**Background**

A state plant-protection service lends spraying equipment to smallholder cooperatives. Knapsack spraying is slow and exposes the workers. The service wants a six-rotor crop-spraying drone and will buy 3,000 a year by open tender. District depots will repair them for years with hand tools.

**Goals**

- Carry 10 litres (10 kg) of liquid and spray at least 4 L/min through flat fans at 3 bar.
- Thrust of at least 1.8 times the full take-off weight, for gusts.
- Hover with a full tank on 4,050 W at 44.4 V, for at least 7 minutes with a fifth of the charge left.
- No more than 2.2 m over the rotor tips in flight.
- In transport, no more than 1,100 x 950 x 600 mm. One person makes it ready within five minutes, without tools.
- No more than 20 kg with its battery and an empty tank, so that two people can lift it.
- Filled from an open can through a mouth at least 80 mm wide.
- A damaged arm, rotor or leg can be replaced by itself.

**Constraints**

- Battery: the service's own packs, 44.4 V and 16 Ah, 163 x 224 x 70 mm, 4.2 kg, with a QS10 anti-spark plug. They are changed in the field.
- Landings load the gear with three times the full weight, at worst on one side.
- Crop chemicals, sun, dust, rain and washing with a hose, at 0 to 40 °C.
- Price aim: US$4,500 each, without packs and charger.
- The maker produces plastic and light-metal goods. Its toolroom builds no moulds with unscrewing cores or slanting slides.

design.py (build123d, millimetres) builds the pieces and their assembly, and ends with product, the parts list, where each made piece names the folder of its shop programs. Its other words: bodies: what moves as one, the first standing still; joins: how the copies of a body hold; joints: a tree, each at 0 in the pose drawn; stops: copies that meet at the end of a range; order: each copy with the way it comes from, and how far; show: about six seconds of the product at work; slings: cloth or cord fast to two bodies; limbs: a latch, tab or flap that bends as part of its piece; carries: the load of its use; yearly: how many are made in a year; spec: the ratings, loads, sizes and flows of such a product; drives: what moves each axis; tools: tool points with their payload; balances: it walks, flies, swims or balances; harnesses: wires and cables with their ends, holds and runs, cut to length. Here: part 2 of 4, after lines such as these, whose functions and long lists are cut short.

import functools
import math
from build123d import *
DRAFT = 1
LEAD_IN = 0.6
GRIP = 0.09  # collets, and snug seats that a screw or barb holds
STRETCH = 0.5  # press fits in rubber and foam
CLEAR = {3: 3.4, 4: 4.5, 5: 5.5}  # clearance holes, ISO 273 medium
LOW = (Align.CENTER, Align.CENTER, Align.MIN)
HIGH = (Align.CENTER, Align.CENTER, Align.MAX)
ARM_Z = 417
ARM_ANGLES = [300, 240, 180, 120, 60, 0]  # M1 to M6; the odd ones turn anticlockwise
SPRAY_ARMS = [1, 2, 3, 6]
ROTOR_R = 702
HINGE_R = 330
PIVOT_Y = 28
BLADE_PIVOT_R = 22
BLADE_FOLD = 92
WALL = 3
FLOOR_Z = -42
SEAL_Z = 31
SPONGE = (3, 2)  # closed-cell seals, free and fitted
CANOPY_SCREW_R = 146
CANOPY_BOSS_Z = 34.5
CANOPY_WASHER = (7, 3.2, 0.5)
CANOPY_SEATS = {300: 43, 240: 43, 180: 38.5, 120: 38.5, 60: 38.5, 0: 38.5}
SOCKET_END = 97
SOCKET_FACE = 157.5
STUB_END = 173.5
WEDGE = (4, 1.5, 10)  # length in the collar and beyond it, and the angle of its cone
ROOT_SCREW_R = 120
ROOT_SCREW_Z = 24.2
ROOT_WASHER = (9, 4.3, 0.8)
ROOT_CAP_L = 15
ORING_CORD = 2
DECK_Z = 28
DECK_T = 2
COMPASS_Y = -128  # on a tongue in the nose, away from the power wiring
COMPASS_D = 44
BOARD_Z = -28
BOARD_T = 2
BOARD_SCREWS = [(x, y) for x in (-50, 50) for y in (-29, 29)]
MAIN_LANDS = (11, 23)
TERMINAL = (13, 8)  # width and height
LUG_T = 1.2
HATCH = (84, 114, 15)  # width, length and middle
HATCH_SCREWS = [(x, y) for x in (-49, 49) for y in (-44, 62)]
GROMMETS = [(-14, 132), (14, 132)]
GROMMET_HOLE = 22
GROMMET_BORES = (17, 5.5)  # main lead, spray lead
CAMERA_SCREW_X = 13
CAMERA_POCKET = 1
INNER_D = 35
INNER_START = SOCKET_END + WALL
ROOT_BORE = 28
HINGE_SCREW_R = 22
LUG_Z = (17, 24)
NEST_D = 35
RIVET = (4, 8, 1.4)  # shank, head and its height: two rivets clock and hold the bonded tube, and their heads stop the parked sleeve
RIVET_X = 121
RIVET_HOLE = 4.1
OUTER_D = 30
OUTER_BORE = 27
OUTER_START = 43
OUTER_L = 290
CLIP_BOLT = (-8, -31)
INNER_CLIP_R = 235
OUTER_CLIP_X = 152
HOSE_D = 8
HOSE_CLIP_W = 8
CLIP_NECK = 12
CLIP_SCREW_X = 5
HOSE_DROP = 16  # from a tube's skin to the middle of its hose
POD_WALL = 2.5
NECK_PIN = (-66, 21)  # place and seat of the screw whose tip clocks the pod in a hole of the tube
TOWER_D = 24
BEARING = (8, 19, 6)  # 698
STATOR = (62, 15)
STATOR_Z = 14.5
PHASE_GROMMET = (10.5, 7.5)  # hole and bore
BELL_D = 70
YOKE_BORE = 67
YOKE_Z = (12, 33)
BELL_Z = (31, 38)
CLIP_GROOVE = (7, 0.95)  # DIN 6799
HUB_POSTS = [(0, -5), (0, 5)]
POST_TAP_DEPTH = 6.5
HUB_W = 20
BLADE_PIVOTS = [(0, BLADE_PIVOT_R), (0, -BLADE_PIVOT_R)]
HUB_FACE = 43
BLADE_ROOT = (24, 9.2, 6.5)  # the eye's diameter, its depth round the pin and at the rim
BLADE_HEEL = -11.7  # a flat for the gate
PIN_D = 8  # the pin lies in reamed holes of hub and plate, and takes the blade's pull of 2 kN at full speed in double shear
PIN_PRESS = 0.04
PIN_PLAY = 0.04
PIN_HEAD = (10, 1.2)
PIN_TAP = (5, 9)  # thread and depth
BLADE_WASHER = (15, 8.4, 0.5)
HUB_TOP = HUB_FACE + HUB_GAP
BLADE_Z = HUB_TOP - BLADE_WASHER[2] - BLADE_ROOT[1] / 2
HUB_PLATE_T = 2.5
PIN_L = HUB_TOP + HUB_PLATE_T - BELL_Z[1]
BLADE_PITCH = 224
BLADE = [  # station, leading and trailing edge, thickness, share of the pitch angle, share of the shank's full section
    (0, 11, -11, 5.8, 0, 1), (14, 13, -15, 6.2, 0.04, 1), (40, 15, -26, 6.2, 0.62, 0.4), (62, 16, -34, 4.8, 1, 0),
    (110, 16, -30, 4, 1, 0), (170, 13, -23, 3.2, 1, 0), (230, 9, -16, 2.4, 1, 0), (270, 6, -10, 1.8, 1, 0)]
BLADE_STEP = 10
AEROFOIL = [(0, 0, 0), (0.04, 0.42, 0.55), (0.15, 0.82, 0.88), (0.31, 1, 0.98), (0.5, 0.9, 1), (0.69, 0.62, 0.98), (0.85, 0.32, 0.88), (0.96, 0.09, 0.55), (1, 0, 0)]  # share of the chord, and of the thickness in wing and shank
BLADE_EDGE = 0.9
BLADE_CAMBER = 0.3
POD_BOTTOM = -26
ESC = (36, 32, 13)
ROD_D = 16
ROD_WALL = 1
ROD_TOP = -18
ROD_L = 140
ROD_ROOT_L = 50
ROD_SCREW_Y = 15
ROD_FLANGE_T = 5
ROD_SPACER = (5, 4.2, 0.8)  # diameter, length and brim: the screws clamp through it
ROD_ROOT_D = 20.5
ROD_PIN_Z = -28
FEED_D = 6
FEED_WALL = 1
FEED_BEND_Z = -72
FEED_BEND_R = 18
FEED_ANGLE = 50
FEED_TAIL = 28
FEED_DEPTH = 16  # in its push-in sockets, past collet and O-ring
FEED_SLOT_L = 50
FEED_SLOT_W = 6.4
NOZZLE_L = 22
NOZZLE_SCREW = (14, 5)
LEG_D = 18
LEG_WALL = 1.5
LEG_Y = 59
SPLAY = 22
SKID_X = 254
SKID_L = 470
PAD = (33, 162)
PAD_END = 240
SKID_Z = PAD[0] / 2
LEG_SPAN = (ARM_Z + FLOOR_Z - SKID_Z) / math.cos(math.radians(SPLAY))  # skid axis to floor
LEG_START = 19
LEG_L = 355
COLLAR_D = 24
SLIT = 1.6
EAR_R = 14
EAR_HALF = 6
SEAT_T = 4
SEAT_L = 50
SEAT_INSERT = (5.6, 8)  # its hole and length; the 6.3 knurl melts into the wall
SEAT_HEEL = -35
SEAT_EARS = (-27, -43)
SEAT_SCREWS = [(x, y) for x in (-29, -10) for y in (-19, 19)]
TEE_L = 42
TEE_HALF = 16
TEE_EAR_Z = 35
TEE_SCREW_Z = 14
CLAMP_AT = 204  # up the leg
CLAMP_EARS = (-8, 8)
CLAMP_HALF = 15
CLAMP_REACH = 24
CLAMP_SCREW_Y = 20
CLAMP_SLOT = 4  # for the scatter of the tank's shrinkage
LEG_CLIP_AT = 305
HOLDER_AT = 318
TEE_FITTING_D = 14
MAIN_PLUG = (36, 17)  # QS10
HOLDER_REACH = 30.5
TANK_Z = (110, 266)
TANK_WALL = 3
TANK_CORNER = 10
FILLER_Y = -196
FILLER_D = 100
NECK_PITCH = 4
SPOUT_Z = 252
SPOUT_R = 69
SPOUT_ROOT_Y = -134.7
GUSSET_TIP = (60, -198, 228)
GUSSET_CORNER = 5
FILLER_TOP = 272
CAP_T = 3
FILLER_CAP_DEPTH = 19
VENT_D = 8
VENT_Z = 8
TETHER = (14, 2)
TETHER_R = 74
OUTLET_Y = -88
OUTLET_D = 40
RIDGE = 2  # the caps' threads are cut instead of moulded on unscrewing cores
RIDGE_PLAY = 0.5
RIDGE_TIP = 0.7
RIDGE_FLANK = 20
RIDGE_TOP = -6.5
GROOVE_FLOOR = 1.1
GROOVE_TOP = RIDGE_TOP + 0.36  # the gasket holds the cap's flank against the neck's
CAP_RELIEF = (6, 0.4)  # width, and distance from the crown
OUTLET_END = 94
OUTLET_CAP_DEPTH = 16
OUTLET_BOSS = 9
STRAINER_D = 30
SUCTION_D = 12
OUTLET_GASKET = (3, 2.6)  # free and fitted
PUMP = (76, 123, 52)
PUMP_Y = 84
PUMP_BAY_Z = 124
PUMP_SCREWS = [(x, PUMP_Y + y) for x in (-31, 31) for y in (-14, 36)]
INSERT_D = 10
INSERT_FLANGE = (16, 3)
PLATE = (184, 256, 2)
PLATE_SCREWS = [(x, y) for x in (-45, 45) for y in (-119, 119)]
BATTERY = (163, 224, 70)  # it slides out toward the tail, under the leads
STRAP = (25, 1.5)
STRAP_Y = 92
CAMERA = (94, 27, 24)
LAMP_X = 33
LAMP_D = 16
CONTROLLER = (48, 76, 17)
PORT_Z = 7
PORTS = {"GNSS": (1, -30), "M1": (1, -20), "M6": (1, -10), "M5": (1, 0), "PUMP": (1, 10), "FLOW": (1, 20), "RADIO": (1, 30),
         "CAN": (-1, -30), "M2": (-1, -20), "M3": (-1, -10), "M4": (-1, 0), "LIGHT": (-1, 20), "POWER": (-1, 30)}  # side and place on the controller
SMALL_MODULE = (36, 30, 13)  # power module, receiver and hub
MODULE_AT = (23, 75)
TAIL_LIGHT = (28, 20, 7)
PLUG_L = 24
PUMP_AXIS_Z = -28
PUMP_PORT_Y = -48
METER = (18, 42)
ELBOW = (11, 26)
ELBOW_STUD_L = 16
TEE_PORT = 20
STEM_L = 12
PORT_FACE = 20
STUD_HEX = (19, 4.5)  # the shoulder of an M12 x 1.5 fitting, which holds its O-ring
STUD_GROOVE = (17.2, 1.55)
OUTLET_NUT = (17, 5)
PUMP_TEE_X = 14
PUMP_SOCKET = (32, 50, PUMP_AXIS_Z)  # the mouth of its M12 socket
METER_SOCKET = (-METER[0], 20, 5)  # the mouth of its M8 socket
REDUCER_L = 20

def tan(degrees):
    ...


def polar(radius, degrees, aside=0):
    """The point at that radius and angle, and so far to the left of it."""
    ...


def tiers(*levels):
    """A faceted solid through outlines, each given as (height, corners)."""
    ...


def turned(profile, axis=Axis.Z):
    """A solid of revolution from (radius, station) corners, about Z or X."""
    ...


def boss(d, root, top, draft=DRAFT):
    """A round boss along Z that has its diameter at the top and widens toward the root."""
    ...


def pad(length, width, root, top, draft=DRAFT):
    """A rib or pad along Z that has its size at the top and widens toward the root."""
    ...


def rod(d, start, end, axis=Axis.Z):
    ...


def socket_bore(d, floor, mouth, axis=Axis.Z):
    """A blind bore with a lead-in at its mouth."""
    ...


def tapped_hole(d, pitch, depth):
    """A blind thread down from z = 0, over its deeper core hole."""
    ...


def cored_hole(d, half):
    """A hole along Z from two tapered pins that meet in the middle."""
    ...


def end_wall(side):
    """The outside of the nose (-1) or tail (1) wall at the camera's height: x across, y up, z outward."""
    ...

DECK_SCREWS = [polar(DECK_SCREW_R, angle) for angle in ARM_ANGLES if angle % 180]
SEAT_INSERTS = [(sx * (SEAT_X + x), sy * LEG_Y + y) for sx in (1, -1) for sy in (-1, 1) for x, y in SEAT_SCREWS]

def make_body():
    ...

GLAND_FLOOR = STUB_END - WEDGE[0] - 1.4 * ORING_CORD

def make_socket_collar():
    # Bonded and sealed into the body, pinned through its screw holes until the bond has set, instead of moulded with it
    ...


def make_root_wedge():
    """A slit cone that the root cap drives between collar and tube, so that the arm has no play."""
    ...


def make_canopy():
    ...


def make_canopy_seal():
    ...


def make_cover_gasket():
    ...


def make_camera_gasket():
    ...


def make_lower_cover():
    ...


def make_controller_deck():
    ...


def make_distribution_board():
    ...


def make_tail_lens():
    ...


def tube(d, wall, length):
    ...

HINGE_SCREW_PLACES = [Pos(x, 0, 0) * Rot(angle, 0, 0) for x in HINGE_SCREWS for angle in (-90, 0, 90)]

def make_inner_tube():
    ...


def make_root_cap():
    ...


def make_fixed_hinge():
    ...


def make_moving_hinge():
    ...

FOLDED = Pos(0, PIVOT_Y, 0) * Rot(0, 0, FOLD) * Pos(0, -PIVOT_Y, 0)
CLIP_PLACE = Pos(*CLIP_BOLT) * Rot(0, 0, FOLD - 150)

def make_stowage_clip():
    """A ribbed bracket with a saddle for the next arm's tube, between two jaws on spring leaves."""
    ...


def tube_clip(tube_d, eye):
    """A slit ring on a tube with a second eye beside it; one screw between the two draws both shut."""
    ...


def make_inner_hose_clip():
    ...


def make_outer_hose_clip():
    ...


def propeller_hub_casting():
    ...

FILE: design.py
def make_propeller_hub():
    with BuildPart() as hub:
        add(propeller_hub_casting())
        with Locations(*BLADE_PIVOTS):
            Hole(PIN_D / 2)
        with Locations(*[(*p, HUB_TOP) for p in HUB_POSTS]):
            add(tapped_hole(3, 0.5, POST_TAP_DEPTH), mode=Mode.SUBTRACT)
    return hub.part


def make_blade_pin():
    """Pressed into the hub from below; the screw in its end only keeps the plate down."""
    head, seat, r, land = PIN_HEAD[0] / 2, (PIN_D + PIN_PRESS) / 2, (PIN_D - PIN_PLAY) / 2, HUB_FACE - BELL_Z[1]
    with BuildPart() as pin:
        add(turned([(0, -PIN_HEAD[1]), (head, -PIN_HEAD[1]), (head, 0), (seat, 0), (seat, land - 0.3), (r, land), (r, PIN_L - 0.3), (r - 0.3, PIN_L), (0, PIN_L)]))
        with Locations((0, 0, PIN_L)):
            add(tapped_hole(PIN_TAP[0], 0.8, PIN_TAP[1]), mode=Mode.SUBTRACT)
    return pin.part


def make_hub_plate():
    with BuildPart() as plate:
        with BuildSketch():
            SlotCenterToCenter(2 * BLADE_PIVOT_R, HUB_W, rotation=90)
        extrude(amount=HUB_PLATE_T)
        with Locations(*BLADE_PIVOTS):
            Hole(PIN_D / 2)
        with Locations(*HUB_POSTS):
            Hole(CLEAR[3] / 2)
    return plate.part


def blade_row(station):
    """The blade's sizes at a station, on curves that pass through the rows of BLADE and never overshoot them."""
    rates = [[(v - u) / (b[0] - a[0]) for u, v in zip(a, b)] for a, b in zip(BLADE, BLADE[1:])]
    slopes = [rates[0], *([2 * p * q / (p + q) if p * q > 0 else 0 for p, q in zip(a, b)] for a, b in zip(rates, rates[1:])), rates[-1]]
    k = sum(row[0] <= station for row in BLADE[1:-1])
    span = BLADE[k + 1][0] - BLADE[k][0]
    t = (station - BLADE[k][0]) / span
    return [a + (b - a) * t * t * (3 - 2 * t) + span * t * (1 - t) * (p * (1 - t) - q * t) for a, b, p, q in zip(BLADE[k], BLADE[k + 1], slopes[k], slopes[k + 1])]


BLADE_STATIONS = range(0, BLADE[-1][0] + 1, BLADE_STEP)


def blade_section(station):
    """Upper and lower side of an aerofoil from leading to trailing edge, as (y, z)."""
    _, lead, trail, thickness, twist, shank = blade_row(station)
    pitch = twist * math.degrees(math.atan(BLADE_PITCH / (2 * math.pi * (BLADE_PIVOT_R + station))))
    edge = BLADE_EDGE * (1 + shank)
    sides = []
    for way in (1, -1):
        points = []
        for along, slim, full in AEROFOIL:
            y, depth = lead + (trail - lead) * along, edge + (thickness - edge) * (slim + (full - slim) * shank)
            points.append((y, y * tan(pitch) + way * depth / 2 + BLADE_CAMBER * pitch * along * (1 - along)))
        sides.append(points)
    return sides


def chord_line(points):
    return Edge.make_spline([Vector(p) for p in points], parameters=list(range(len(points))))


def make_blade_ccw():
    """The shank leaves the eye at the full width and depth of its rim, and flows into the wing: 22 MPa all along at full speed, 14 in hover."""
    # Blades are weighed and paired within 0.1 g, and each propeller is balanced
    with BuildPart() as wing:
        for station in BLADE_STATIONS:
            upper, lower = blade_section(station)
            with BuildSketch(Plane.YZ.offset(station)):
                with BuildLine():
                    add(chord_line(upper))
                    Line(upper[-1], lower[-1])
                    add(chord_line(lower[::-1]))
                    Line(lower[0], upper[0])
                make_face()
        loft()
        radius, half, web = (size / 2 for size in BLADE_ROOT)
        side = [(BLADE_WASHER[0] / 2, half), (BLADE_WASHER[0] / 2 + 0.3, web), (radius - 1, web), (radius - 0.1, web - 1)]
        add(turned([(0, half), *side, (radius, 0), *((r, -z) for r, z in reversed(side)), (0, -half)]), rotation=(0, 0, 180))
        split(bisect_by=Plane.YZ.offset(BLADE_HEEL))
        Hole(PIN_D / 2 + 0.1)
    return wing.part


def make_blade_cw():
    with BuildPart() as wing:
        mirror(make_blade_ccw(), about=Plane.XZ)
    return wing.part


# Drop rods


def make_rod_root():
    with BuildPart() as root:
        with BuildSketch():
            SlotCenterToCenter(2 * ROD_SCREW_Y, 11, rotation=90)
            Circle(12)
        extrude(amount=-ROD_FLANGE_T)
        add(boss(ROD_ROOT_D, 0, -ROD_ROOT_L))
        with Locations((0, 0, ROD_PIN_Z)):
            add(rod(CLEAR[3], -ROD_D, ROD_D, Axis.X), mode=Mode.SUBTRACT)
        add(socket_bore(ROD_D - STRETCH, ROD_TOP, -ROD_ROOT_L), mode=Mode.SUBTRACT)
        add(boss(12, 0, ROD_TOP), mode=Mode.SUBTRACT)
        with GridLocations(0, 2 * ROD_SCREW_Y, 1, 2):
            Hole(ROD_SPACER[0] / 2)
    return root.part


def make_drop_rod():
    with BuildPart() as drop:
        add(tube(ROD_D, ROD_WALL, -ROD_L))
        with BuildSketch(Plane.YZ):
            SlotOverall(2 * FEED_SLOT_L, FEED_SLOT_W, rotation=90)
        extrude(amount=-ROD_D, mode=Mode.SUBTRACT)
        with Locations((0, 0, ROD_PIN_Z - ROD_TOP), (0, 0, NOZZLE_SCREW[1] - ROD_L)):
            add(rod(CLEAR[3], 0, ROD_D, Axis.X), mode=Mode.SUBTRACT)
    return drop.part


FEED_FOOT = ROD_TOP - ROD_L - FEED_DEPTH
FEED_MOUTH = Pos(-FEED_BEND_R, 0, FEED_BEND_Z) * Rot(0, -FEED_ANGLE, 0) * Pos(FEED_BEND_R, 0, FEED_TAIL)


def make_feed_pipe():
    with BuildPart() as pipe:
        with BuildLine(Plane.XZ):
            riser = Line((0, FEED_FOOT), (0, FEED_BEND_Z))
            bend = JernArc(riser @ 1, riser % 1, FEED_BEND_R, FEED_ANGLE)
            Line(bend @ 1, bend @ 1 + (bend % 1) * FEED_TAIL)
        with BuildSketch(Plane.XY.offset(FEED_FOOT)):
            Circle(FEED_D / 2)
            Circle(FEED_D / 2 - FEED_WALL, mode=Mode.SUBTRACT)
        sweep()
    return pipe.part


# Landing gear


def clamp_ear():
    """A screw boss across a collar's slit, tied to the collar; the collar's axis is Z and the slit lies toward +X."""
    with BuildPart() as ear:
        with BuildSketch(Plane.XZ):
            with Locations((EAR_R - 4, 0)):
                SlotCenterToCenter(8, 9)
        extrude(amount=EAR_HALF, taper=DRAFT)
        mirror(about=Plane.XZ)
    return ear.part


def ear_hole():
    """The screw's hole in an ear, with room for head and nut."""
    return turned([(0, -15), (3.7, -15), (3.5, -EAR_HALF), (CLEAR[3] / 2, -EAR_HALF), (CLEAR[3] / 2, EAR_HALF), (3.5, EAR_HALF), (3.7, 15), (0, 15)]).rotate(Axis.X, 90)


LEAN = Rot(0, -SPLAY, 0)
LEG_TOP = LEG_START + LEG_L - LEG_SPAN  # along the leg, from the body's floor
SEAT_SLOTS = [((LEAN.inverse() * Pos(x, y, -SEAT_T / 2)).position.X, y) for x, y in SEAT_SCREWS]


def make_leg_seat():
    """A slit collar along Z under a slanting flange."""
    with BuildPart() as flange:
        with BuildSketch() as plan:
            Polygon((SEAT_HEEL, -25), (-4, -25), (14, -9), (14, 9), (-4, 25), (SEAT_HEEL, 25), align=None)
            fillet(plan.vertices(), 5)
        extrude(amount=SEAT_T / math.cos(math.radians(SPLAY)), dir=Vector(tan(SPLAY), 0, -1).normalized())
    with BuildPart() as seat:
        add(rod(COLLAR_D, -SEAT_L, 10))
        add(tiers((0, [(-25, 8), (-11, -22), (-11, 2)]), (1.5, [(-24.9, 8), (-11, -21.8), (-11, 2)])), rotation=(90, 0, 0))  # gusset
        mirror(about=Plane.XZ)
        add(flange.part, rotation=(0, SPLAY, 0))
        split(bisect_by=Plane(LEAN.inverse()), keep=Keep.BOTTOM)
        with Locations(*[(0, 0, z) for z in SEAT_EARS]):
            add(clamp_ear())
            with Locations((EAR_R, 0)):
                add(ear_hole(), mode=Mode.SUBTRACT)
        add(socket_bore(LEG_D, LEG_TOP, -SEAT_L), mode=Mode.SUBTRACT)
        add(seat_slit(), mode=Mode.SUBTRACT)
        add(boss(LEG_D - 2 * LEG_WALL, 10, LEG_TOP, 3), mode=Mode.SUBTRACT)
        with BuildSketch():  # oblong, so that the slanting screws pass
            with Locations(*SEAT_SLOTS):
                SlotOverall(5.6, 4.3)
        extrude(amount=SEAT_L, both=True, mode=Mode.SUBTRACT)
    return seat.part


def seat_slit():
    return Pos(EAR_R, 0) * pad(20, SLIT - 0.4, -SEAT_L, SEAT_EARS[0] + 9, 0.6)


def make_leg():
    return tube(LEG_D, LEG_WALL, LEG_L)


def make_skid():
    return tube(LEG_D, LEG_WALL, SKID_L)


def make_skid_tee():
    with BuildPart() as tee:
        add(rod(COLLAR_D + 1, -TEE_HALF, TEE_HALF, Axis.X))
        add(rod(COLLAR_D, 0, TEE_L))
        with Locations((0, 0, TEE_EAR_Z)), PolarLocations(0, 2):
            add(clamp_ear())
            with Locations((EAR_R, 0)):
                add(ear_hole(), mode=Mode.SUBTRACT)
        with Locations(Pos(0, 0, TEE_SCREW_Z) * Rot(90, 0, 0)):
            nut_pocket = tiers(*((z, [polar(r, angle) for angle in range(0, 360, 60)]) for z, r in ((-15, 3.5), (-EAR_HALF, 3.3))))
            add([nut_pocket, boss(7, 15, EAR_HALF), rod(CLEAR[3], -EAR_HALF, EAR_HALF)], mode=Mode.SUBTRACT)
        with Locations(*[Pos(x, 0, TEE_SCREW_Z) * Rot(turn, 0, 0) for x in (-7.3, 7.3) for turn in (-90, 90)]):
            add(pad(3.6, 4.6, COLLAR_D / 2, 3), mode=Mode.SUBTRACT)
        add(socket_bore(LEG_D, LEG_START, TEE_L), mode=Mode.SUBTRACT)
        for end in (-TEE_HALF, TEE_HALF):
            add(socket_bore(LEG_D, 0, end, Axis.X), mode=Mode.SUBTRACT)
        add(pad(50, SLIT - 0.4, TEE_L, 0, 0.5), mode=Mode.SUBTRACT)
    return tee.part


def make_skid_pad():
    with BuildPart() as foam:
        Cylinder(PAD[0] / 2, PAD[1], align=LOW)
        fillet(foam.edges().filter_by(GeomType.CIRCLE), 4)
        Cylinder((LEG_D - 3 * STRETCH) / 2, PAD[1] - PAD_END + SKID_L / 2, align=LOW, mode=Mode.SUBTRACT)
    return foam.part


def make_tank_clamp():
    with BuildPart() as clamp:
        add(boss(COLLAR_D, 0, CLAMP_HALF))
        with Locations((-CLAMP_REACH + 2, 0)):
            Box(4, 2 * CLAMP_SCREW_Y + 16, CLAMP_HALF, align=LOW)
        with Locations((-CLAMP_REACH / 2 - 2, 0)), GridLocations(0, 16, 1, 2):
            add(pad(CLAMP_REACH - 8, 3, 0, CLAMP_HALF))
        with Locations((0, 0, CLAMP_EARS[1])):
            add(clamp_ear())
            with Locations((EAR_R, 0)):
                add(ear_hole(), mode=Mode.SUBTRACT)
        add(socket_bore(LEG_D, 0, CLAMP_HALF), mode=Mode.SUBTRACT)
        mirror(about=Plane.XY)
        with Locations((EAR_R, 0)):
            Box(20, SLIT, 2 * CLAMP_HALF, mode=Mode.SUBTRACT)
        with BuildSketch(Plane.YZ.offset(-CLAMP_REACH)), GridLocations(2 * CLAMP_SCREW_Y, 0, 2, 1):
            SlotCenterToCenter(CLAMP_SLOT, CLEAR[5])
        extrude(amount=4, mode=Mode.SUBTRACT)
    return clamp.part


def make_plug_holder():
    half = HOSE_CLIP_W / 2
    with BuildPart() as holder:
        add(tube_clip(LEG_D, HOSE_D))
        with Locations((-HOLDER_REACH, 0)):
            for top in (-half, half):
                add(pad(MAIN_PLUG[0] + 6, MAIN_PLUG[1] + 6, 0, top))
            Box(MAIN_PLUG[0] + 0.2, MAIN_PLUG[1] + 0.2, HOSE_CLIP_W, mode=Mode.SUBTRACT)
    return holder.part


# Tank


def rounded_block(facets, radius, inset):
    """A block symmetric about x = 0, cut by facets (a point, the outward way), with rounded edges; inset takes a wall off it."""
    with BuildPart() as block:
        Box(1000, 1000, 1000)
        for (x, y, z), (a, b, c) in facets:
            for side in (1, -1) if a else (1,):
                split(bisect_by=Plane((side * x, y, z), z_dir=(side * a, b, c)).offset(-radius), keep=Keep.BOTTOM)
        offset(amount=radius - inset, kind=Kind.ARC)
    return block.part


FLIP = Rot(180, 0, 0)
FILLER = Pos(0, FILLER_Y, FILLER_TOP + SPONGE[1])
OUTLET = Pos(0, OUTLET_Y, OUTLET_END - OUTLET_GASKET[1])
LEG_FOOT = Pos(SKID_X, 0, SKID_Z) * LEAN
TANK_SIDE = (tuple((LEG_FOOT * Pos(-CLAMP_REACH - INSERT_FLANGE[1], 0, CLAMP_AT)).position), (1, 0, tan(SPLAY)))


def thread_turns(crest, tip, top, turns):
    """Turns of a bottle thread that end at that height: a neck's ridge, or a cap's groove."""
    depth = RIDGE + 0.4
    foot = tip / 2 + depth * tan(RIDGE_FLANK)
    with BuildPart() as turn:
        with BuildLine():
            Helix(NECK_PITCH, NECK_PITCH, crest)
        with BuildSketch(Plane.XZ):
            Polygon((crest - depth, -foot), (crest, -tip / 2), (crest, tip / 2), (crest - depth, foot), align=None)
        sweep(is_frenet=True)
    return [Pos(0, 0, top - k * NECK_PITCH) * turn.part for k in range(1, turns + 1)]


def neck_threads():
    return [place * ridge for place, d in ((FILLER, FILLER_D), (OUTLET * FLIP, OUTLET_D)) for ridge in thread_turns(d / 2 + RIDGE, RIDGE_TIP, RIDGE_TOP, 2)]


def neck(d, root, end, inset):
    out = math.copysign(1, end - root)
    r, wall, flare = d / 2 - inset, root - out * inset, 0.2 + 0.6 * inset
    return turned([(0, end), (r, end), (r, wall + out * flare), (r + flare + 1, wall - out), (0, wall - out)])


def tank_form(inset):
    """The tank's outside, or with a wall's inset its inside."""
    bottom, top = TANK_Z
    side_point, side_way = TANK_SIDE
    bulge = (side_point[0] + 12, 0, side_point[2])
    belly = [((0, 0, top), (0, 0, 1)), ((0, 0, bottom), (0, 0, -1)), (bulge, side_way), ((66, 0, bottom), (0.58, 0, -1)),
             ((0, -136, top), (0, -1, 0.1)), ((0, -124, bottom), (0, -1, -0.4)), ((0, 146, top), (0, 1, 0.25)), ((0, 134, bottom), (0, 1, -0.6)),
             ((112, -118, top), (1, -1, 0.35)), ((112, 124, top), (1, 1, 0.45))]
    spout = [((0, 0, SPOUT_Z), (0, 0, 1)), ((0, -60, 0), (0, 1, 0)), ((0, -130, bottom + 18), (0, -0.66, -1)), ((0, 0, bottom + 12), (0, 0, -1))]
    spout += [((polar(SPOUT_R, a)[0], FILLER_Y + polar(SPOUT_R, a)[1], SPOUT_Z), (polar(1, a)[0] if a > -90 else 0, polar(1, a)[1], -0.3)) for a in range(-90, -14, 15)]
    gussets = [(GUSSET_TIP, (0.7, 0, 1)), (GUSSET_TIP, (1, -0.8, -0.5)), ((0, GUSSET_TIP[1] - 4, GUSSET_TIP[2]), (0, -1, -0.4)), ((0, -110, 0), (0, 1, 0)), ((0, 0, bottom + 34), (0, 0, -1)), ((0, 0, SPOUT_Z - 15), (0, 0, 1))]
    bay = [((0, 0, PUMP_BAY_Z), (0, 0, 1)), ((0, -30, PUMP_BAY_Z), (0, -1, 0.8))]
    with BuildPart() as form:
        add(rounded_block(belly, TANK_CORNER, inset))
        add(rounded_block(spout, TANK_CORNER, inset))
        add(rounded_block(gussets, GUSSET_CORNER, inset))
        add(rounded_block(bay, TANK_CORNER, -inset), mode=Mode.SUBTRACT)
        for y in (-LEG_Y, LEG_Y):  # channels for the legs
            half = CLAMP_SCREW_Y + 10 + inset * tan(22.5)
            floor = -CLAMP_REACH - INSERT_FLANGE[1] - inset
            with BuildSketch(*[Plane(Rot(0, 0, turn) * LEG_FOOT * Pos(0, y, 0)) for turn in (0, 180)]):
                Polygon((floor, -half), (floor + 20, -half - 20), (floor + 20, half + 20), (floor, half), align=None)
            extrude(amount=LEG_L, mode=Mode.SUBTRACT)
        with Locations((0, FILLER_Y)):
            add(neck(FILLER_D, SPOUT_Z, FILLER_TOP, inset))
        with Locations((0, OUTLET_Y)):
            add(neck(OUTLET_D, bottom, OUTLET_END, inset))
        flank = 2 * inset * tan(20)
        with Locations((0, 0, top)), GridLocations(0, 62, 1, 4):  # beads in the top
            add(pad(2 * SKID_X, 20 + flank, 1, -3 - inset, 50), mode=Mode.SUBTRACT)
        for (x, y, z), (a, b, c) in belly[-2:]:  # a dent in each corner
            with Locations(*[Plane((side * x, y, z), x_dir=(-b, side * a, 0), z_dir=(side * a, b, c)) for side in (1, -1)]), Locations((0, -45)):
                add(pad(18 + flank, 40 + flank, 1, -5 - inset, 50), mode=Mode.SUBTRACT)
    return form.part


def make_tank():
    with BuildPart() as tank:
        add(tank_form(0))
        add(neck_threads())
        add(tank_form(TANK_WALL), mode=Mode.SUBTRACT)
        with Locations(Pos(0, SPOUT_ROOT_Y, SPOUT_Z - TANK_WALL) * Rot(45, 0, 0)):
            Box(2 * SPOUT_R + 4, 2.4, 2.4, mode=Mode.SUBTRACT)  # the melt rounds off this inner edge
        with Locations(*TANK_INSERTS):
            Cylinder(INSERT_D / 2, 4 * TANK_WALL, mode=Mode.SUBTRACT)  # threaded bosses are spin-welded in instead of moulded in
    return tank.part


LEGS = [Rot(0, 0, turn) * Pos(0, y if turn == 0 else -y, 0) * LEG_FOOT for turn in (0, 180) for y in (-LEG_Y, LEG_Y)]  # front and rear on +x, then on -x
CLAMP_INSERTS = [leg * Pos(-CLAMP_REACH - INSERT_FLANGE[1], y, CLAMP_AT) * Rot(0, 90, 0) for leg in LEGS for y in (-CLAMP_SCREW_Y, CLAMP_SCREW_Y)]
PLATE_INSERTS = [Pos(x, y, TANK_Z[1]) for x, y in PLATE_SCREWS]
PUMP_INSERTS = [Pos(x, y, PUMP_BAY_Z) * FLIP for x, y in PUMP_SCREWS]
TANK_INSERTS = CLAMP_INSERTS + PLATE_INSERTS + PUMP_INSERTS


def ribbed_cap(neck_d, depth):
    """z = 0 is the inside of the crown, and the skirt hangs below."""
    r = neck_d / 2 + RIDGE_PLAY
    with BuildPart() as cap:
        add(turned([(0, 0), (r, 0), (r, LEAD_IN - depth), (r + LEAD_IN, -depth), (r + 4.6, -depth), (r + 4.2, CAP_T - 1.5), (r + 2.7, CAP_T), (0, CAP_T)]), rotation=(0, 0, 180))
        with PolarLocations(r + 4.3, 12):
            add(pad(3, 2.4, -depth, 0))
    return cap.part


def threaded_cap(moulding, neck_d):
    """The relief under the crown also keeps the gasket in the cap."""
    floor = neck_d / 2 + RIDGE_PLAY + RIDGE
    with BuildPart() as cap:
        add(moulding)
        for groove in thread_turns(floor, GROOVE_FLOOR, GROOVE_TOP + NECK_PITCH, 5):
            add(groove, mode=Mode.SUBTRACT)
        add(rod(2 * floor + 0.2, -sum(CAP_RELIEF), -CAP_RELIEF[1]), rotation=(0, 0, 90), mode=Mode.SUBTRACT)
    return cap.part


def filler_cap_moulding():
    with BuildPart() as cap:
        add(ribbed_cap(FILLER_D, FILLER_CAP_DEPTH))
        with PolarLocations(31, 6):
            add(pad(40, 2.4, CAP_T, CAP_T + 4, 3))
        add(boss(26, CAP_T, VENT_Z, 5))
        add(boss(21, 0, VENT_Z - CAP_T, 5), mode=Mode.SUBTRACT)
        Hole(VENT_D / 2)
    return cap.part


def make_filler_cap():
    return threaded_cap(filler_cap_moulding(), FILLER_D)


def outlet_cap_moulding():
    with BuildPart() as cap:
        add(ribbed_cap(OUTLET_D, OUTLET_CAP_DEPTH))
        add(boss(PORT_FACE, CAP_T, OUTLET_BOSS, 3))
        with Locations((0, 0, OUTLET_BOSS / 2)):
            add(cored_hole(SUCTION_D + 0.3, OUTLET_BOSS / 2), mode=Mode.SUBTRACT)
    return cap.part


def make_outlet_cap():
    return threaded_cap(outlet_cap_moulding(), OUTLET_D)


def make_filler_gasket():
    return make_washer(FILLER_D + 4, FILLER_D - 10, SPONGE[0])


def make_outlet_gasket():
    return make_washer(OUTLET_D + 4, STRAINER_D - 2 * STRETCH, OUTLET_GASKET[0])


def make_cap_tether():
    """A strap from an eye under the vent, over the cap's edge, to a ring round the neck."""
    top = FILLER_TOP + SPONGE[1] + VENT_Z - SPOUT_Z
    with BuildPart() as tether:
        Cylinder(FILLER_D / 2 + 6, TETHER[1], align=LOW)
        Hole(FILLER_D / 2 + 0.3)
        with BuildSketch(Plane.XZ) as side:
            Polygon((54, 0), (TETHER_R + 3, 0), (TETHER_R, top + TETHER[1]), (0, top + TETHER[1]), (0, top), (TETHER_R - TETHER[1], top), (TETHER_R + 3 - TETHER[1], TETHER[1]), (54, TETHER[1]), align=None)
            corners = side.vertices().filter_by(lambda v: v.X > 60).sort_by(Axis.Y)
            fillet([corners[0], corners[3]], 9)
            fillet(side.vertices().filter_by(lambda v: min((Vector(v) - Vector(c)).length for c in corners[1:3]) < 0.1), 7)
        extrude(amount=TETHER[0] / 2, both=True)
        with Locations((0, 0, top)):
            Cylinder(11, TETHER[1], align=LOW)
            Cylinder(VENT_D / 2 + 1.3, TETHER[1], align=LOW, mode=Mode.SUBTRACT)
    return tether.part


def make_battery_plate():
    with BuildPart() as plate:
        with BuildSketch() as outline:
            Rectangle(*PLATE[:2])
            chamfer(outline.vertices(), 14)
            fillet(outline.vertices(), 5)
            with Locations(*PLATE_SCREWS):
                Circle(CLEAR[5] / 2, mode=Mode.SUBTRACT)
            with GridLocations(BATTERY[0] + STRAP[1], 2 * STRAP_Y, 2, 2):
                SlotCenterToCenter(STRAP[0], 4, rotation=90, mode=Mode.SUBTRACT)
            with GridLocations(52, 16, 3, 13):
                SlotOverall(42, 8, mode=Mode.SUBTRACT)
        extrude(amount=PLATE[2])
    return plate.part


# Standard parts


def hex_socket(head, across, top, depth):
    with BuildPart() as screw:
        add(head)
        with BuildSketch(Plane.XY.offset(top)):
            RegularPolygon(across / 2, 6, major_radius=False)
        extrude(amount=-depth, mode=Mode.SUBTRACT)
    return screw.part


def shank(d, length):
    return [(0, -length), (0.38 * d, -length), (d / 2, 0.12 * d - length), (d / 2, 0)]

def make_cap_screw(d, length):
    """ISO 4762."""
    head, key = {3: (5.5, 2.5), 4: (7, 3), 5: (8.5, 4)}[d]
    return hex_socket(turned([*shank(d, length), (head / 2, 0), (head / 2, 0.9 * d), (0.45 * head, d), (0, d)]), key, d, 0.55 * d)


def make_button_screw(d, length):
    """ISO 7380."""
    key = {3: 2, 4: 2.5, 5: 3}[d]
    return hex_socket(turned([*shank(d, length), (0.95 * d, 0), (0.95 * d, 0.08 * d), (0.86 * d, 0.22 * d), (0.42 * d, 0.55 * d), (0, 0.55 * d)]), key, 0.55 * d, 0.33 * d)


def make_tapping_screw(d, length):
    with BuildPart() as screw:
        add(turned([(0, -length), (0.1 * d, -length), (d / 2, 0.8 * d - length), (d / 2, 0), (0.95 * d, 0), (0.95 * d, 0.48 * d), (0.62 * d, 0.83 * d), (0, 0.83 * d)]))
        with Locations((0, 0, 0.83 * d)), PolarLocations(0, 2, 0, 180):
            Box(0.9 * d, 0.2 * d, 0.9 * d, mode=Mode.SUBTRACT)
    return screw.part


def make_locknut(d):
    """ISO 7040."""
    across, steel, height = {3: (5.5, 2.4, 4), 5: (8, 4.7, 6.2)}[d]
    with BuildPart() as nut:
        with BuildSketch():
            RegularPolygon(across / 2, 6, major_radius=False)
        extrude(amount=steel)
        add(boss(0.8 * across, steel, height, 14))
        Hole(d / 2)
    return nut.part


def make_insert(d, hole, length):
    return tube(hole, (hole - d) / 2, -length)


def make_blind_rivet():
    """ISO 15983, as set."""
    r, head, grip = RIVET[0] / 2, RIVET[1] / 2, (NEST_D - OUTER_BORE) / 2 + 0.2
    return turned([(1.1, RIVET[2]), (r, RIVET[2]), (head, 0.6), (head, 0), (r, 0), (r, -grip), (r + 0.7, -grip - 0.3), (r + 0.7, -grip - 1.5), (r - 0.5, -grip - 2.8), (0, -grip - 2.8), (0, 0), (1.1, 0)])


def make_tank_insert():
    r, flange = INSERT_D / 2, INSERT_FLANGE[0] / 2
    return turned([(0, -10), (r, -10), (r, 0), (flange, 0), (flange, INSERT_FLANGE[1]), (2.5, INSERT_FLANGE[1]), (2.5, -8), (0, -8)])


def make_o_ring(bore, cord):
    with BuildPart() as ring:
        Torus((bore + cord) / 2, cord / 2)
    return ring.part


def race(r):
    middle = BEARING[2] / 2
    return [(r, middle - 1.2), (r - 0.6, middle - 1.2), (r - 0.6, middle + 1.2), (r, middle + 1.2)]


def make_bearing_inner_ring():
    bore, width = BEARING[0] / 2, BEARING[2]
    return turned([(bore, 0), (5.75, 0), *race(5.75), (5.75, width), (bore, width)])


def make_bearing_outer_ring():
    r, width = BEARING[1] / 2, BEARING[2]
    return turned([(5.8, 0.3), (7.8, 0.3), (7.8, 0), (r, 0), (r, width), (7.8, width), (7.8, width - 0.3), (5.8, width - 0.3), *reversed(race(5.8))])


def make_shaft_clip():
    with BuildPart() as clip:
        with BuildSketch():
            Circle(7)
            Circle(CLIP_GROOVE[0] / 2, mode=Mode.SUBTRACT)
            Rectangle(8, 5.8, align=(Align.MIN, Align.CENTER), mode=Mode.SUBTRACT)
        extrude(amount=0.9)
    return clip.part


def make_washer(d, bore, thickness):
    return tube(d, (d - bore) / 2, thickness)


def make_spring_washer(d, bore, strip, height):
    half = d / 2 + 0.1
    with BuildPart() as washer:
        with BuildSketch(Plane.XZ):
            with BuildLine():
                ThreePointArc((-half, 0), (0, height - strip), (half, 0))
                Line((half, 0), (half, strip))
                ThreePointArc((half, strip), (0, height), (-half, strip))
                Line((-half, strip), (-half, 0))
            make_face()
        extrude(amount=half, both=True)
        add(make_washer(d, bore, 2 * height), mode=Mode.INTERSECT)
    return washer.part


def make_rod_spacer():
    d, length, brim = ROD_SPACER
    return turned([(1.6, 0), (d / 2, 0), (d / 2, length), (3.75, length), (3.75, length + brim), (1.6, length + brim)])


def make_grommet(bore):
    """Its membrane grips the lead."""
    r, top = GROMMET_HOLE / 2, WALL + 1.5  # silicone sealant fills the gaps between the wires
    return turned([(r - 2, -1.5), (r + 2, -1.5), (r + 2, 0), (r, 0), (r, WALL), (r + 1, WALL), (r, top), (bore / 2, top), (bore / 2, top - 2), (r - 2, top - 2)])


def make_phase_grommet():
    r, bore = (d / 2 for d in PHASE_GROMMET)
    return turned([(bore + 1, -0.8), (r + 0.8, -0.8), (r + 0.8, 0), (r + 0.1, 0), (r + 0.3, POD_WALL), (r + 1.2, POD_WALL), (r + 1.2, POD_WALL + 1), (bore, POD_WALL + 1), (bore, POD_WALL - 1)])


def make_arm_grommet():
    """A slit plug that shuts an arm's cable way and grips its lead."""
    r = (ROOT_BORE + STRETCH) / 2
    with BuildPart() as plug:
        add(turned([(4.7, -4), (8, -4), (r + 2, -2), (r + 2, 0), (r, 0), (r, WALL - LEAD_IN), (r - LEAD_IN, WALL), (4.7, WALL)]))
        Box(2 * r, 0.3, 10, align=(Align.MIN, Align.CENTER, Align.CENTER), mode=Mode.SUBTRACT)
    return plug.part


# Bought units


def make_outer_tube():
    """Its three holes lie in one plane, which stands the rotor axis upright."""
    with BuildPart() as arm:
        add(tube(OUTER_D, (OUTER_D - OUTER_BORE) / 2, OUTER_L), rotation=(0, 0, 90))
        for station, end in ((RIVET_X, OUTER_D), (ROTOR_R - HINGE_R + NECK_PIN[0], 0)):
            with Locations((0, 0, station - OUTER_START)):
                add(rod(RIVET_HOLE, -OUTER_D, end, Axis.X), mode=Mode.SUBTRACT)
    return arm.part


def make_stator():
    """24 wound teeth on a laminated core."""
    with BuildPart() as stator:
        with BuildSketch():
            Circle(STATOR[0] / 2)
            Circle(TOWER_D / 2 + 0.02, mode=Mode.SUBTRACT)
            with PolarLocations(26, 24, 7.5):
                Rectangle(12, 1, mode=Mode.SUBTRACT)
        extrude(amount=STATOR[1])
        with Locations((0, 0, STATOR[1] / 2)), PolarLocations(24, 24):
            Box(9, 3.8, STATOR[1] + 4)
    return stator.part


def make_magnet_ring():
    """A steel yoke with 28 magnets."""
    with BuildPart() as ring:
        add(tube(BELL_D, (BELL_D - YOKE_BORE) / 2, YOKE_Z[1] - YOKE_Z[0]))
        with Locations((0, 0, STATOR_Z - YOKE_Z[0])), PolarLocations(STATOR[0] / 2 + 1.7, 28):
            Box(2.6, 5.8, STATOR[1], align=LOW)
    return ring.part


def module(size, corner=3):
    with BuildPart() as case:
        with BuildSketch():
            RectangleRounded(*size[:2], corner)
        extrude(amount=size[2])
        chamfer(case.faces().sort_by(Axis.Z)[-1].edges(), 1)
    return case.part


def make_speed_controller():
    with BuildPart() as esc:
        add(module(ESC))
        with Locations((ESC[0] / 2, 0, 10)):
            Box(4, 16, 4)  # position lamp
    return esc.part


def make_flight_controller():
    with BuildPart() as controller:
        add(module(CONTROLLER))
        with Locations(*[(side * CONTROLLER[0] / 2, y, PORT_Z) for side, y in PORTS.values()]):
            Box(12, 8, 4.6, mode=Mode.SUBTRACT)
    return controller.part


def make_satellite_receiver():
    return turned([(0, 0), (COMPASS_D / 2, 0), (COMPASS_D / 2, 9), (COMPASS_D / 2 - 4, 13), (0, 13)])


def make_camera():
    """A camera between two lamps; x across, y up, z forward."""
    with BuildPart() as camera:
        with BuildSketch():
            SlotOverall(*CAMERA[:2])
        extrude(amount=CAMERA[2])
        chamfer(camera.faces().sort_by(Axis.Z)[-1].edges(), 2)
        add(tiers((0, [(-30, 8), (30, 8), (22, 18), (-22, 18)]), (CAMERA[2] + 3, [(-28, 8), (28, 8), (20, 16), (-20, 16)])))  # hood
        with Locations(Pos(0, -1, CAMERA[2] - 4) * Rot(15, 0, 0)):
            add(turned([(0, 0), (8, 0), (7, 15), (5, 15), (5, 14), (0, 14)]))
        with Locations((0, 0, CAMERA[2])), GridLocations(2 * LAMP_X, 0, 2, 1):
            Cylinder(LAMP_D / 2, 4, align=HIGH, mode=Mode.SUBTRACT)
        with GridLocations(2 * CAMERA_SCREW_X, 0, 2, 1):
            Cylinder(1.5, 8, align=LOW, mode=Mode.SUBTRACT)
    return camera.part


def make_camera_lamp():
    return turned([(0, 0), (LAMP_D / 2, 0), (LAMP_D / 2, 3), (4, 4.5), (0, 5)])


def make_battery():
    with BuildPart() as pack:
        Box(*BATTERY, align=LOW)
        fillet(pack.edges().filter_by(Axis.Y).group_by(Axis.Z)[-1], 5)
        with Locations((0, -BATTERY[1] / 2, BATTERY[2] / 2)), GridLocations(60, 0, 2, 1):
            Box(54, 4, BATTERY[2] - 26, mode=Mode.SUBTRACT)
    return pack.part


def make_battery_strap():
    height = BATTERY[2] + PLATE[2]
    with BuildPart() as strap:
        with BuildSketch(Plane.XZ) as loop:
            Rectangle(BATTERY[0], height, align=(Align.CENTER, Align.MIN))
            held = fillet(loop.vertices().group_by(Axis.Y)[-1], 5)
            offset(amount=STRAP[1])
            add(held, mode=Mode.SUBTRACT)
        extrude(amount=STRAP[0] / 2, both=True)
    return strap.part


def make_main_terminal():
    with BuildPart() as terminal:
        Box(TERMINAL[0], *TERMINAL, align=LOW)
        Hole(2.5)
    return terminal.part


def make_main_socket():
    with BuildPart() as socket:
        Box(*MAIN_PLUG, PLUG_L)
        with Locations((0, 0, -PLUG_L / 2)):
            Box(MAIN_PLUG[0] - 3, MAIN_PLUG[1] - 3, 14, align=LOW, mode=Mode.SUBTRACT)
    return socket.part


def make_battery_plug():
    with BuildPart() as plug:
        Box(*MAIN_PLUG, PLUG_L / 2, align=HIGH)
        Box(MAIN_PLUG[0] - 3, MAIN_PLUG[1] - 3, 14, align=LOW)
    return plug.part


def make_pump():
    """Foot, motor and diaphragm head; z = 0 is the foot, and the head points to -y."""
    along = Pos(0, 0, PUMP_AXIS_Z) * Rot(-90, 0, 0)
    half = PUMP[1] / 2
    with BuildPart() as pump:
        with BuildSketch():
            with Locations((0, 11)):
                RectangleRounded(PUMP[0], 66, 6)
        extrude(amount=-3)
        with Locations((0, 11)):
            Box(24, 60, 10, align=HIGH)
        with Locations(along):
            add(turned([(0, -half), (20, -half), (24, 4 - half), (24, -24), (22, -22), (22, half - 3), (19, half), (0, half)]))
            add(rod(36, -20, half - 4), mode=Mode.SUBTRACT)
            add(rod(24, -36, -24), mode=Mode.SUBTRACT)
            add(rod(6, -38, half - 2), mode=Mode.SUBTRACT)
        with Locations((0, -30, PUMP_AXIS_Z)):
            add(rod(2, -PUMP[2] / 2, 0), mode=Mode.SUBTRACT)  # weep hole behind the diaphragm
        with Locations((0, PUMP_PORT_Y, PUMP_AXIS_Z)):
            add(rod(PORT_FACE, -PUMP[0] / 2, PUMP[0] / 2, Axis.X))
            add(rod(SUCTION_D, -PUMP[0] / 2, PUMP[0] / 2, Axis.X), mode=Mode.SUBTRACT)
        with Locations(PUMP_SOCKET):
            add(rod(12, -12, 0, Axis.X))
            add(rod(9, -9, 0, Axis.X), mode=Mode.SUBTRACT)
        with Locations(*[(x, y - PUMP_Y) for x, y in PUMP_SCREWS]):
            Hole(CLEAR[5] / 2, 4)
    return pump.part


def make_pump_rotor():
    """Magnet rotor, shaft and the eccentric that works the diaphragm."""
    with BuildPart() as rotor:
        add(rod(5.9, -37.9, PUMP[1] / 2 - 2.1))
        add(rod(35, -16, PUMP[1] / 2 - 8))
        with Locations((1.5, 0)):
            add(rod(19, -34, -26))
    return rotor.part


def hexagon(across, height):
    with BuildPart() as prism:
        with BuildSketch():
            RegularPolygon(across / 2, 6, major_radius=False)
        extrude(amount=height)
    return prism.part


def port_stud(length):
    """A threaded stud toward +Z on a hexagon, whose face at z = 0 has the groove for an O-ring."""
    with BuildPart() as stud:
        add(hexagon(STUD_HEX[0], -STUD_HEX[1]))
        add(rod(STUD_GROOVE[0], -STUD_GROOVE[1], 0), mode=Mode.SUBTRACT)
        add(rod(SUCTION_D, -11, length))
    return stud.part


def make_outlet_nut():
    with BuildPart() as nut:
        add(hexagon(*OUTLET_NUT))
        Hole(SUCTION_D / 2)
    return nut.part


def make_flow_meter():
    """A turbine meter with a swivel stud that screws into the pump's inlet; its own inlet points to -y."""
    with BuildPart() as meter:
        add(port_stud(STEM_L), rotation=(0, 90, 0))
        with Locations(Pos(*METER_SOCKET) * Rot(90, 0, 0)):
            add(tube(8, 1, 8))
        with Locations(Pos(-METER[0], 0) * Rot(90, 0, 0)):
            add(turned([(0, -12), (14, -12), (14, 24), (9, 27), (9, METER[1]), (0, METER[1])]))
            add(rod(8, -4, METER[1]), mode=Mode.SUBTRACT)
        add(rod(8, -METER[0], STEM_L, Axis.X), mode=Mode.SUBTRACT)
    return meter.part


def push_in_port(d, length):
    return turned([(0, 0), (d / 2 - 1, 0), (d / 2 - 1, 5), (d / 2, 6), (d / 2, length - 3), (d / 2 - 2, length - 3), (d / 2 - 2, length - 1.5), (d / 2, length - 1.5), (d / 2, length), (0, length)], Axis.X)


def make_hose_tee(stem=False):
    """A push-in tee for 8 mm hose: its run along X, and its branch or threaded stud toward -Z."""
    with BuildPart() as tee:
        with PolarLocations(0, 2):
            add(push_in_port(TEE_FITTING_D, TEE_PORT))
        add(Pos(0, 0, -PUMP_TEE_X) * FLIP * port_stud(STEM_L) if stem else push_in_port(TEE_FITTING_D, TEE_PORT).rotate(Axis.Y, 90).moved(Pos(0, 0, -3)))
        add(rod(6, -TEE_PORT, TEE_PORT, Axis.X), mode=Mode.SUBTRACT)
        add(rod(5.5, -PUMP_TEE_X - STEM_L, 0), mode=Mode.SUBTRACT)
    return tee.part


def make_outlet_elbow():
    with BuildPart() as elbow:
        add(port_stud(ELBOW_STUD_L))
        add(rod(18.6, -ELBOW[0] - 9, -STUD_HEX[1]))
        with Locations((0, 0, -ELBOW[0])):
            add(push_in_port(18, ELBOW[1]))
            add(rod(8, 0, ELBOW[1], Axis.X), mode=Mode.SUBTRACT)
        add(rod(8.5, -ELBOW[0] - 4.5, ELBOW_STUD_L), mode=Mode.SUBTRACT)
    return elbow.part


def make_strainer():
    """A mesh basket whose rim lies inside the outlet's gasket."""
    r = STRAINER_D / 2
    with BuildPart() as basket:
        add(turned([(11, 0), (r, 0), (r, 2), (12, 2), (11, 40), (0, 40), (0, 39), (10, 39)]))
        with Locations((0, 0, 20)), PolarLocations(0, 4, 0, 180):
            Box(30, 3, 32, mode=Mode.SUBTRACT)  # mesh windows
    return basket.part


def make_vent():
    """A breather whose two-way valve, drawn shut, lets air in as the tank empties and out as it warms, and holds back sloshing liquid."""
    r, top, foot = VENT_D / 2, TETHER[1] + 2.5, -CAP_T - 2
    return turned([(0, foot - 1.2), (r - 0.8, foot - 0.3), (r - 0.8, foot), (r - 0.4, foot), (r + 0.4, -CAP_T), (r, -CAP_T), (r, 0), (r + 1, 0), (r + 1, TETHER[1] + 0.3), (10, TETHER[1] + 0.3), (9, top), (1.5, top), (1.5, foot), (0, foot)])


def make_nozzle_body():
    """Socket for the rod with its locking screw's boss, inlet for the feed pipe, and the anti-drip valve at its side."""
    r = (ROD_D - GRIP) / 2
    with BuildPart() as nozzle:
        add(turned([(0, -NOZZLE_L - 8), (7, -NOZZLE_L - 8), (7, 4 - NOZZLE_L), (10, 6 - NOZZLE_L), (10, 8), (12, 9), (12, 13), (r, 13), (r, 0), (0, 0)]))
        with Locations((0, 0, -6)):
            add(turned([(0, -9), (9, -9), (9, -12), (13, -12), (13, -23), (9, -26), (6.5, -33), (0, -33)], Axis.X))
            with Locations(Rot(0, -90, 0)), PolarLocations(13, 8, 22.5):
                add(pad(2, 2.4, 13, 22))
        with Locations((0, 0, NOZZLE_SCREW[1])):
            add(rod(7, r + 0.5, NOZZLE_SCREW[0], Axis.X))
            add(rod(3, 0, NOZZLE_SCREW[0], Axis.X), mode=Mode.SUBTRACT)
        add(rod(FEED_D - GRIP, -FEED_DEPTH, 0), mode=Mode.SUBTRACT)
        add(rod(4, -NOZZLE_L - 8, 0), mode=Mode.SUBTRACT)
    return nozzle.part


def make_nozzle_cap():
    """A winged bayonet cap with a round seat: it clamps the tip at any angle."""
    with BuildPart() as cap:
        add(turned([(5, -21), (6, -21), (11, -20), (13, -12), (13, -2), (11, 0), (7, 0), (7, -10), (5, -10)]))
        with GridLocations(0, 27, 1, 2):
            add(pad(4, 7, -21, -6, 3))
    return cap.part


def make_nozzle_tip():
    """Its fan spreads along the vee, which lies along X."""
    with BuildPart() as tip:
        add(turned([(0.75, -25), (4.2, -25), (4.9, -21), (4.9, -10), (6.9, -10), (6.9, -8), (2, -8), (2, -20), (0.75, -22)]))
        with Locations(Pos(0, 0, -25) * Rot(45, 0, 0)):
            Box(12, 2.4, 2.4, mode=Mode.SUBTRACT)
    return tip.part


def make_reducer():
    """A push-in union from 8 mm hose to the 6 mm feed pipe."""
    bore = (FEED_D - GRIP) / 2
    return turned([(bore, 3 - FEED_DEPTH), (5.5, 3 - FEED_DEPTH), (5.5, -1), (4.5, 0), (4.5, 4), (6.5, 6), (6.5, REDUCER_L - 3), (2.5, REDUCER_L - 3), (2, 0), (bore, 0)])


def make_release_ring():
    return tube(14, 4.5, 3)


# Places

ALONG_X = Rot(0, 90, 0)
CENTRE = Pos(0, 0, ARM_Z)
ARMS = [CENTRE * Rot(0, 0, angle) for angle in ARM_ANGLES]
HINGES = [arm * Pos(HINGE_R, 0, 0) for arm in ARMS]
OUTERS = [hinge * FOLDED for hinge in HINGES]
PODS = [outer * Pos(ROTOR_R - HINGE_R, 0, 0) for outer in OUTERS]
BLADES = [[pod * Pos(0, side * BLADE_PIVOT_R, BLADE_Z) * Rot(0, 0, side * (90 + BLADE_FOLD)) for side in (1, -1)] for pod in PODS]
STOWAGE_CLIPS = [hinge * CLIP_PLACE * Rot(90, 0, 0) for hinge in HINGES]
RODS = [PODS[n - 1] * Pos(0, 0, POD_BOTTOM) for n in SPRAY_ARMS]
TIPS = [drop * Pos(0, 0, ROD_TOP - ROD_L - NOZZLE_L) * Rot(0, 0, -ARM_ANGLES[n - 1]) for n, drop in zip(SPRAY_ARMS, RODS)]  # with the arms out, all four fans lie across the flight path
INNER_CLIPS = [arm * Pos(INNER_CLIP_R, 0, 0) * ALONG_X for arm in ARMS]
OUTER_CLIPS = [outer * Pos(OUTER_CLIP_X, 0, 0) * ALONG_X for outer in OUTERS]
LEG_CLIPS = [LEGS[k] * Pos(0, 0, LEG_CLIP_AT) * Rot(0, 0, turn) for k, turn in ((0, -90), (2, 90))]
SIDE_TEES = [clip * Pos(LEG_D / 2 + HOSE_DROP, 0, 14.5) * Rot(0, 0, turn) for clip, turn in zip(LEG_CLIPS, (125, -125))]
HOLDER = LEGS[3] * Pos(0, 0, HOLDER_AT) * Rot(0, 0, 135)
SOCKET = HOLDER * Pos(-HOLDER_REACH, 0, 0)
SEATS = [leg * Pos(0, 0, LEG_SPAN) * LEAN.inverse() for leg in LEGS]
TEES = [leg * Rot(0, 0, 90) for leg in LEGS]
CLAMPS = [leg * Pos(0, 0, CLAMP_AT) for leg in LEGS]
EARS = [
    *[seat * LEAN * Pos(EAR_R, 0, z) * Rot(way, 0, 0) for seat, way in zip(SEATS, (90, -90, -90, 90)) for z in SEAT_EARS],
    *[clamp * Pos(EAR_R, 0, z) * Rot(way, 0, 0) for clamp, way in zip(CLAMPS, (90, -90, -90, 90)) for z in CLAMP_EARS],
    *[tee * Pos(x, 0, z) * Rot(90, 0, 0) for tee in TEES for x, z in ((-EAR_R, TEE_EAR_Z), (EAR_R, TEE_EAR_Z), (0, TEE_SCREW_Z))],
]
CLIP_SCREWS = [clip * Pos(d / 2 + CLIP_SCREW_X, 0, 0) * Rot(90, 0, 0) * Pos(0, 0, CLIP_NECK / 2) for clips, d in ((INNER_CLIPS, INNER_D), (OUTER_CLIPS, OUTER_D), (LEG_CLIPS + [HOLDER], LEG_D)) for clip in clips]
ROOT_SCREWS = [arm * turn * Pos(ROOT_SCREW_R, 0, ROOT_SCREW_Z) for turn in (Rot(), FLIP) for arm in ARMS]
RIVETS = [outer * turn * Pos(RIVET_X, 0, NEST_D / 2) for outer in OUTERS for turn in (Rot(), FLIP)]
HINGE_BOLTS = [hinge * Pos(*at) for at in ((0, PIVOT_Y), CLIP_BOLT) for hinge in HINGES]
NOSE_WALL, TAIL_WALL = (CENTRE * end_wall(side).location for side in (-1, 1))
DECK_TOP = CENTRE * Pos(0, 0, DECK_Z + DECK_T)
MODULES = {name: DECK_TOP * Pos(sx * MODULE_AT[0], sy * MODULE_AT[1], 0) for name, sx, sy in (("CAN", -1, -1), ("RADIO", 1, 1), ("POWER", -1, 1))}
COMPASS = DECK_TOP * Pos(0, COMPASS_Y, 0)
OUTLET_ELBOW = OUTLET * Pos(0, 0, -OUTLET_BOSS) * Rot(0, 0, 135)
PUMP_FOOT = Pos(0, PUMP_Y, PUMP_BAY_Z - INSERT_FLANGE[1])
PUMP_SHAFT = PUMP_FOOT * Pos(0, 0, PUMP_AXIS_Z) * Rot(-90, 0, 0)
FLOW_METER = PUMP_FOOT * Pos(-PUMP[0] / 2, PUMP_PORT_Y, PUMP_AXIS_Z)
PUMP_TEE = PUMP_FOOT * Pos(PUMP[0] / 2 + PUMP_TEE_X, PUMP_PORT_Y, PUMP_AXIS_Z) * ALONG_X * Rot(0, 0, 90)
PORT_FACES = [OUTLET_ELBOW, FLOW_METER * ALONG_X, PUMP_TEE * Pos(0, 0, -PUMP_TEE_X) * FLIP]
TERMINALS = [CENTRE * Pos(side * MAIN_LANDS[0], MAIN_LANDS[1], BOARD_Z) * FLIP for side in (-1, 1)]  # plus, minus


def point(place, x=0, y=0, z=0):
    return [round(v, 3) for v in (place * Pos(x, y, z)).position]


def way(place, x=0, y=0, z=0):
    return [round(v, 6) for v in (place * Pos(x, y, z)).position - place.position]


if __name__ == "__main__":
    once = functools.cache(lambda make, *sizes: make(*sizes))
    assembly = Compound(children=[
        CENTRE * make_body(),  # Body-1
        CENTRE * make_canopy(),  # Canopy-1
        CENTRE * Pos(0, 0, SEAL_Z) * make_canopy_seal(),  # Canopy seal-1
        *[CENTRE * Pos(*polar(CANOPY_SCREW_R, a), z) * once(make_washer, *CANOPY_WASHER) for a, z in CANOPY_SEATS.items()],  # Sealing washer
        *[CENTRE * Pos(*polar(CANOPY_SCREW_R, a), z + CANOPY_WASHER[2]) * once(make_button_screw, 3, 14) for a, z in CANOPY_SEATS.items()],  # Canopy screw
        *[CENTRE * Pos(*polar(CANOPY_SCREW_R, a), CANOPY_BOSS_Z) * once(make_insert, 3, 4, 6) for a in ARM_ANGLES],  # Insert M3
        *[CENTRE * Pos(*p, DECK_Z) * once(make_insert, 3, 4, 6) for p in DECK_SCREWS],  # Insert M3
        *[CENTRE * Pos(*p, BOARD_Z) * once(make_insert, 3, 4, 6) for p in BOARD_SCREWS],  # Insert M3
        *[CENTRE * Pos(*p, FLOOR_Z) * FLIP * once(make_insert, 3, 4, 6) for p in HATCH_SCREWS],  # Insert M3
        *[CENTRE * Pos(*p, FLOOR_Z) * FLIP * once(make_insert, 4, *SEAT_INSERT) for p in SEAT_INSERTS],  # Insert M4
        CENTRE * Pos(0, HATCH[2], FLOOR_Z - SPONGE[1]) * make_cover_gasket(),  # Cover gasket-1
        CENTRE * Pos(0, 0, FLOOR_Z - SPONGE[1]) * make_lower_cover(),  # Lower cover-1
        *[CENTRE * Pos(*p, FLOOR_Z - SPONGE[1] - 2) * FLIP * once(make_button_screw, 3, 8) for p in HATCH_SCREWS],  # Cover screw
        CENTRE * Pos(*GROMMETS[0], FLOOR_Z) * make_grommet(GROMMET_BORES[0]),  # Main grommet-1
        CENTRE * Pos(*GROMMETS[1], FLOOR_Z) * make_grommet(GROMMET_BORES[1]),  # Spray grommet-1
        CENTRE * Pos(0, 0, BOARD_Z) * make_distribution_board(),  # Distribution board-1
        *[place * once(make_main_terminal) for place in TERMINALS],  # Main terminal
        *[place * Pos(0, 0, TERMINAL[1] + LUG_T) * once(make_button_screw, 5, 8) for place in TERMINALS],  # Terminal screw
        *[CENTRE * Pos(*p, BOARD_Z + BOARD_T) * once(make_button_screw, 3, 8) for p in BOARD_SCREWS],  # Board screw
        CENTRE * Pos(0, 0, DECK_Z) * make_controller_deck(),  # Controller deck-1
        *[DECK_TOP * Pos(*p) * once(make_button_screw, 3, 8) for p in DECK_SCREWS],  # Deck screw
        DECK_TOP * make_flight_controller(),  # Flight controller-1
        COMPASS * make_satellite_receiver(),  # Satellite receiver-1
        MODULES["CAN"] * module(SMALL_MODULE),  # CAN hub-1
        MODULES["RADIO"] * module(SMALL_MODULE),  # Radio receiver-1
        MODULES["POWER"] * module(SMALL_MODULE),  # Power module-1
        NOSE_WALL * Pos(0, 0, -CAMERA_POCKET) * make_camera_gasket(),  # Camera gasket-1
        NOSE_WALL * make_camera(),  # Camera-1
        *[NOSE_WALL * Pos(x, 0, CAMERA[2] - 4) * once(make_camera_lamp) for x in (-LAMP_X, LAMP_X)],  # Camera lamp
        *[NOSE_WALL * Pos(x, 0, -WALL) * FLIP * once(make_button_screw, 3, 8) for x in (-CAMERA_SCREW_X, CAMERA_SCREW_X)],  # Camera screw
        TAIL_WALL * make_tail_lens(),  # Tail lens-1
        TAIL_WALL * Pos(0, 0, -WALL) * FLIP * module(TAIL_LIGHT),  # Tail light-1
        *[arm * Pos(SOCKET_FACE, 0, 0) * ALONG_X * Rot(0, 0, 90) * once(make_socket_collar) for arm in ARMS],  # Socket collar
        *[arm * Pos(INNER_START, 0, 0) * once(make_inner_tube) for arm in ARMS],  # Inner tube
        *[place * once(make_washer, *ROOT_WASHER) for place in ROOT_SCREWS],  # Root washer
        *[place * Pos(0, 0, ROOT_WASHER[2]) * once(make_button_screw, 4, 12) for place in ROOT_SCREWS],  # Root screw
        *[arm * Pos(GLAND_FLOOR + 0.7 * ORING_CORD, 0, 0) * ALONG_X * once(make_o_ring, INNER_D, ORING_CORD) for arm in ARMS],  # Root seal
        *[arm * Pos(STUB_END - WEDGE[0], 0, 0) * ALONG_X * once(make_root_wedge) for arm in ARMS],  # Root wedge
        *[arm * Pos(SOCKET_END, 0, 0) * ALONG_X * once(make_arm_grommet) for arm in ARMS],  # Arm grommet
        *[arm * Pos(STUB_END + WEDGE[1] + WALL - ROOT_CAP_L, 0, 0) * ALONG_X * once(make_root_cap) for arm in ARMS],  # Root cap
        *[clip * once(make_inner_hose_clip) for clip in INNER_CLIPS],  # Inner hose clip
        *[clip * once(make_outer_hose_clip) for clip in OUTER_CLIPS],  # Outer hose clip
        *[place * once(make_tapping_screw, 2.9, 13) for place in CLIP_SCREWS],  # Clip screw
        *[hinge * once(make_fixed_hinge) for hinge in HINGES],  # Fixed hinge
        *[hinge * place * Pos(0, 0, HINGE_SCREW_R) * once(make_button_screw, 3, 8) for hinge in HINGES for place in HINGE_SCREW_PLACES],  # Hinge screw
        *[place * Pos(0, 0, LUG_Z[1]) * once(make_cap_screw, 5, 55) for place in HINGE_BOLTS],  # Hinge bolt
        *[place * Pos(0, 0, -LUG_Z[1]) * FLIP * once(make_locknut, 5) for place in HINGE_BOLTS],  # Hinge nut
        *[place * once(make_stowage_clip) for place in STOWAGE_CLIPS],  # Stowage clip
        *[outer * once(make_moving_hinge) for outer in OUTERS],  # Moving hinge
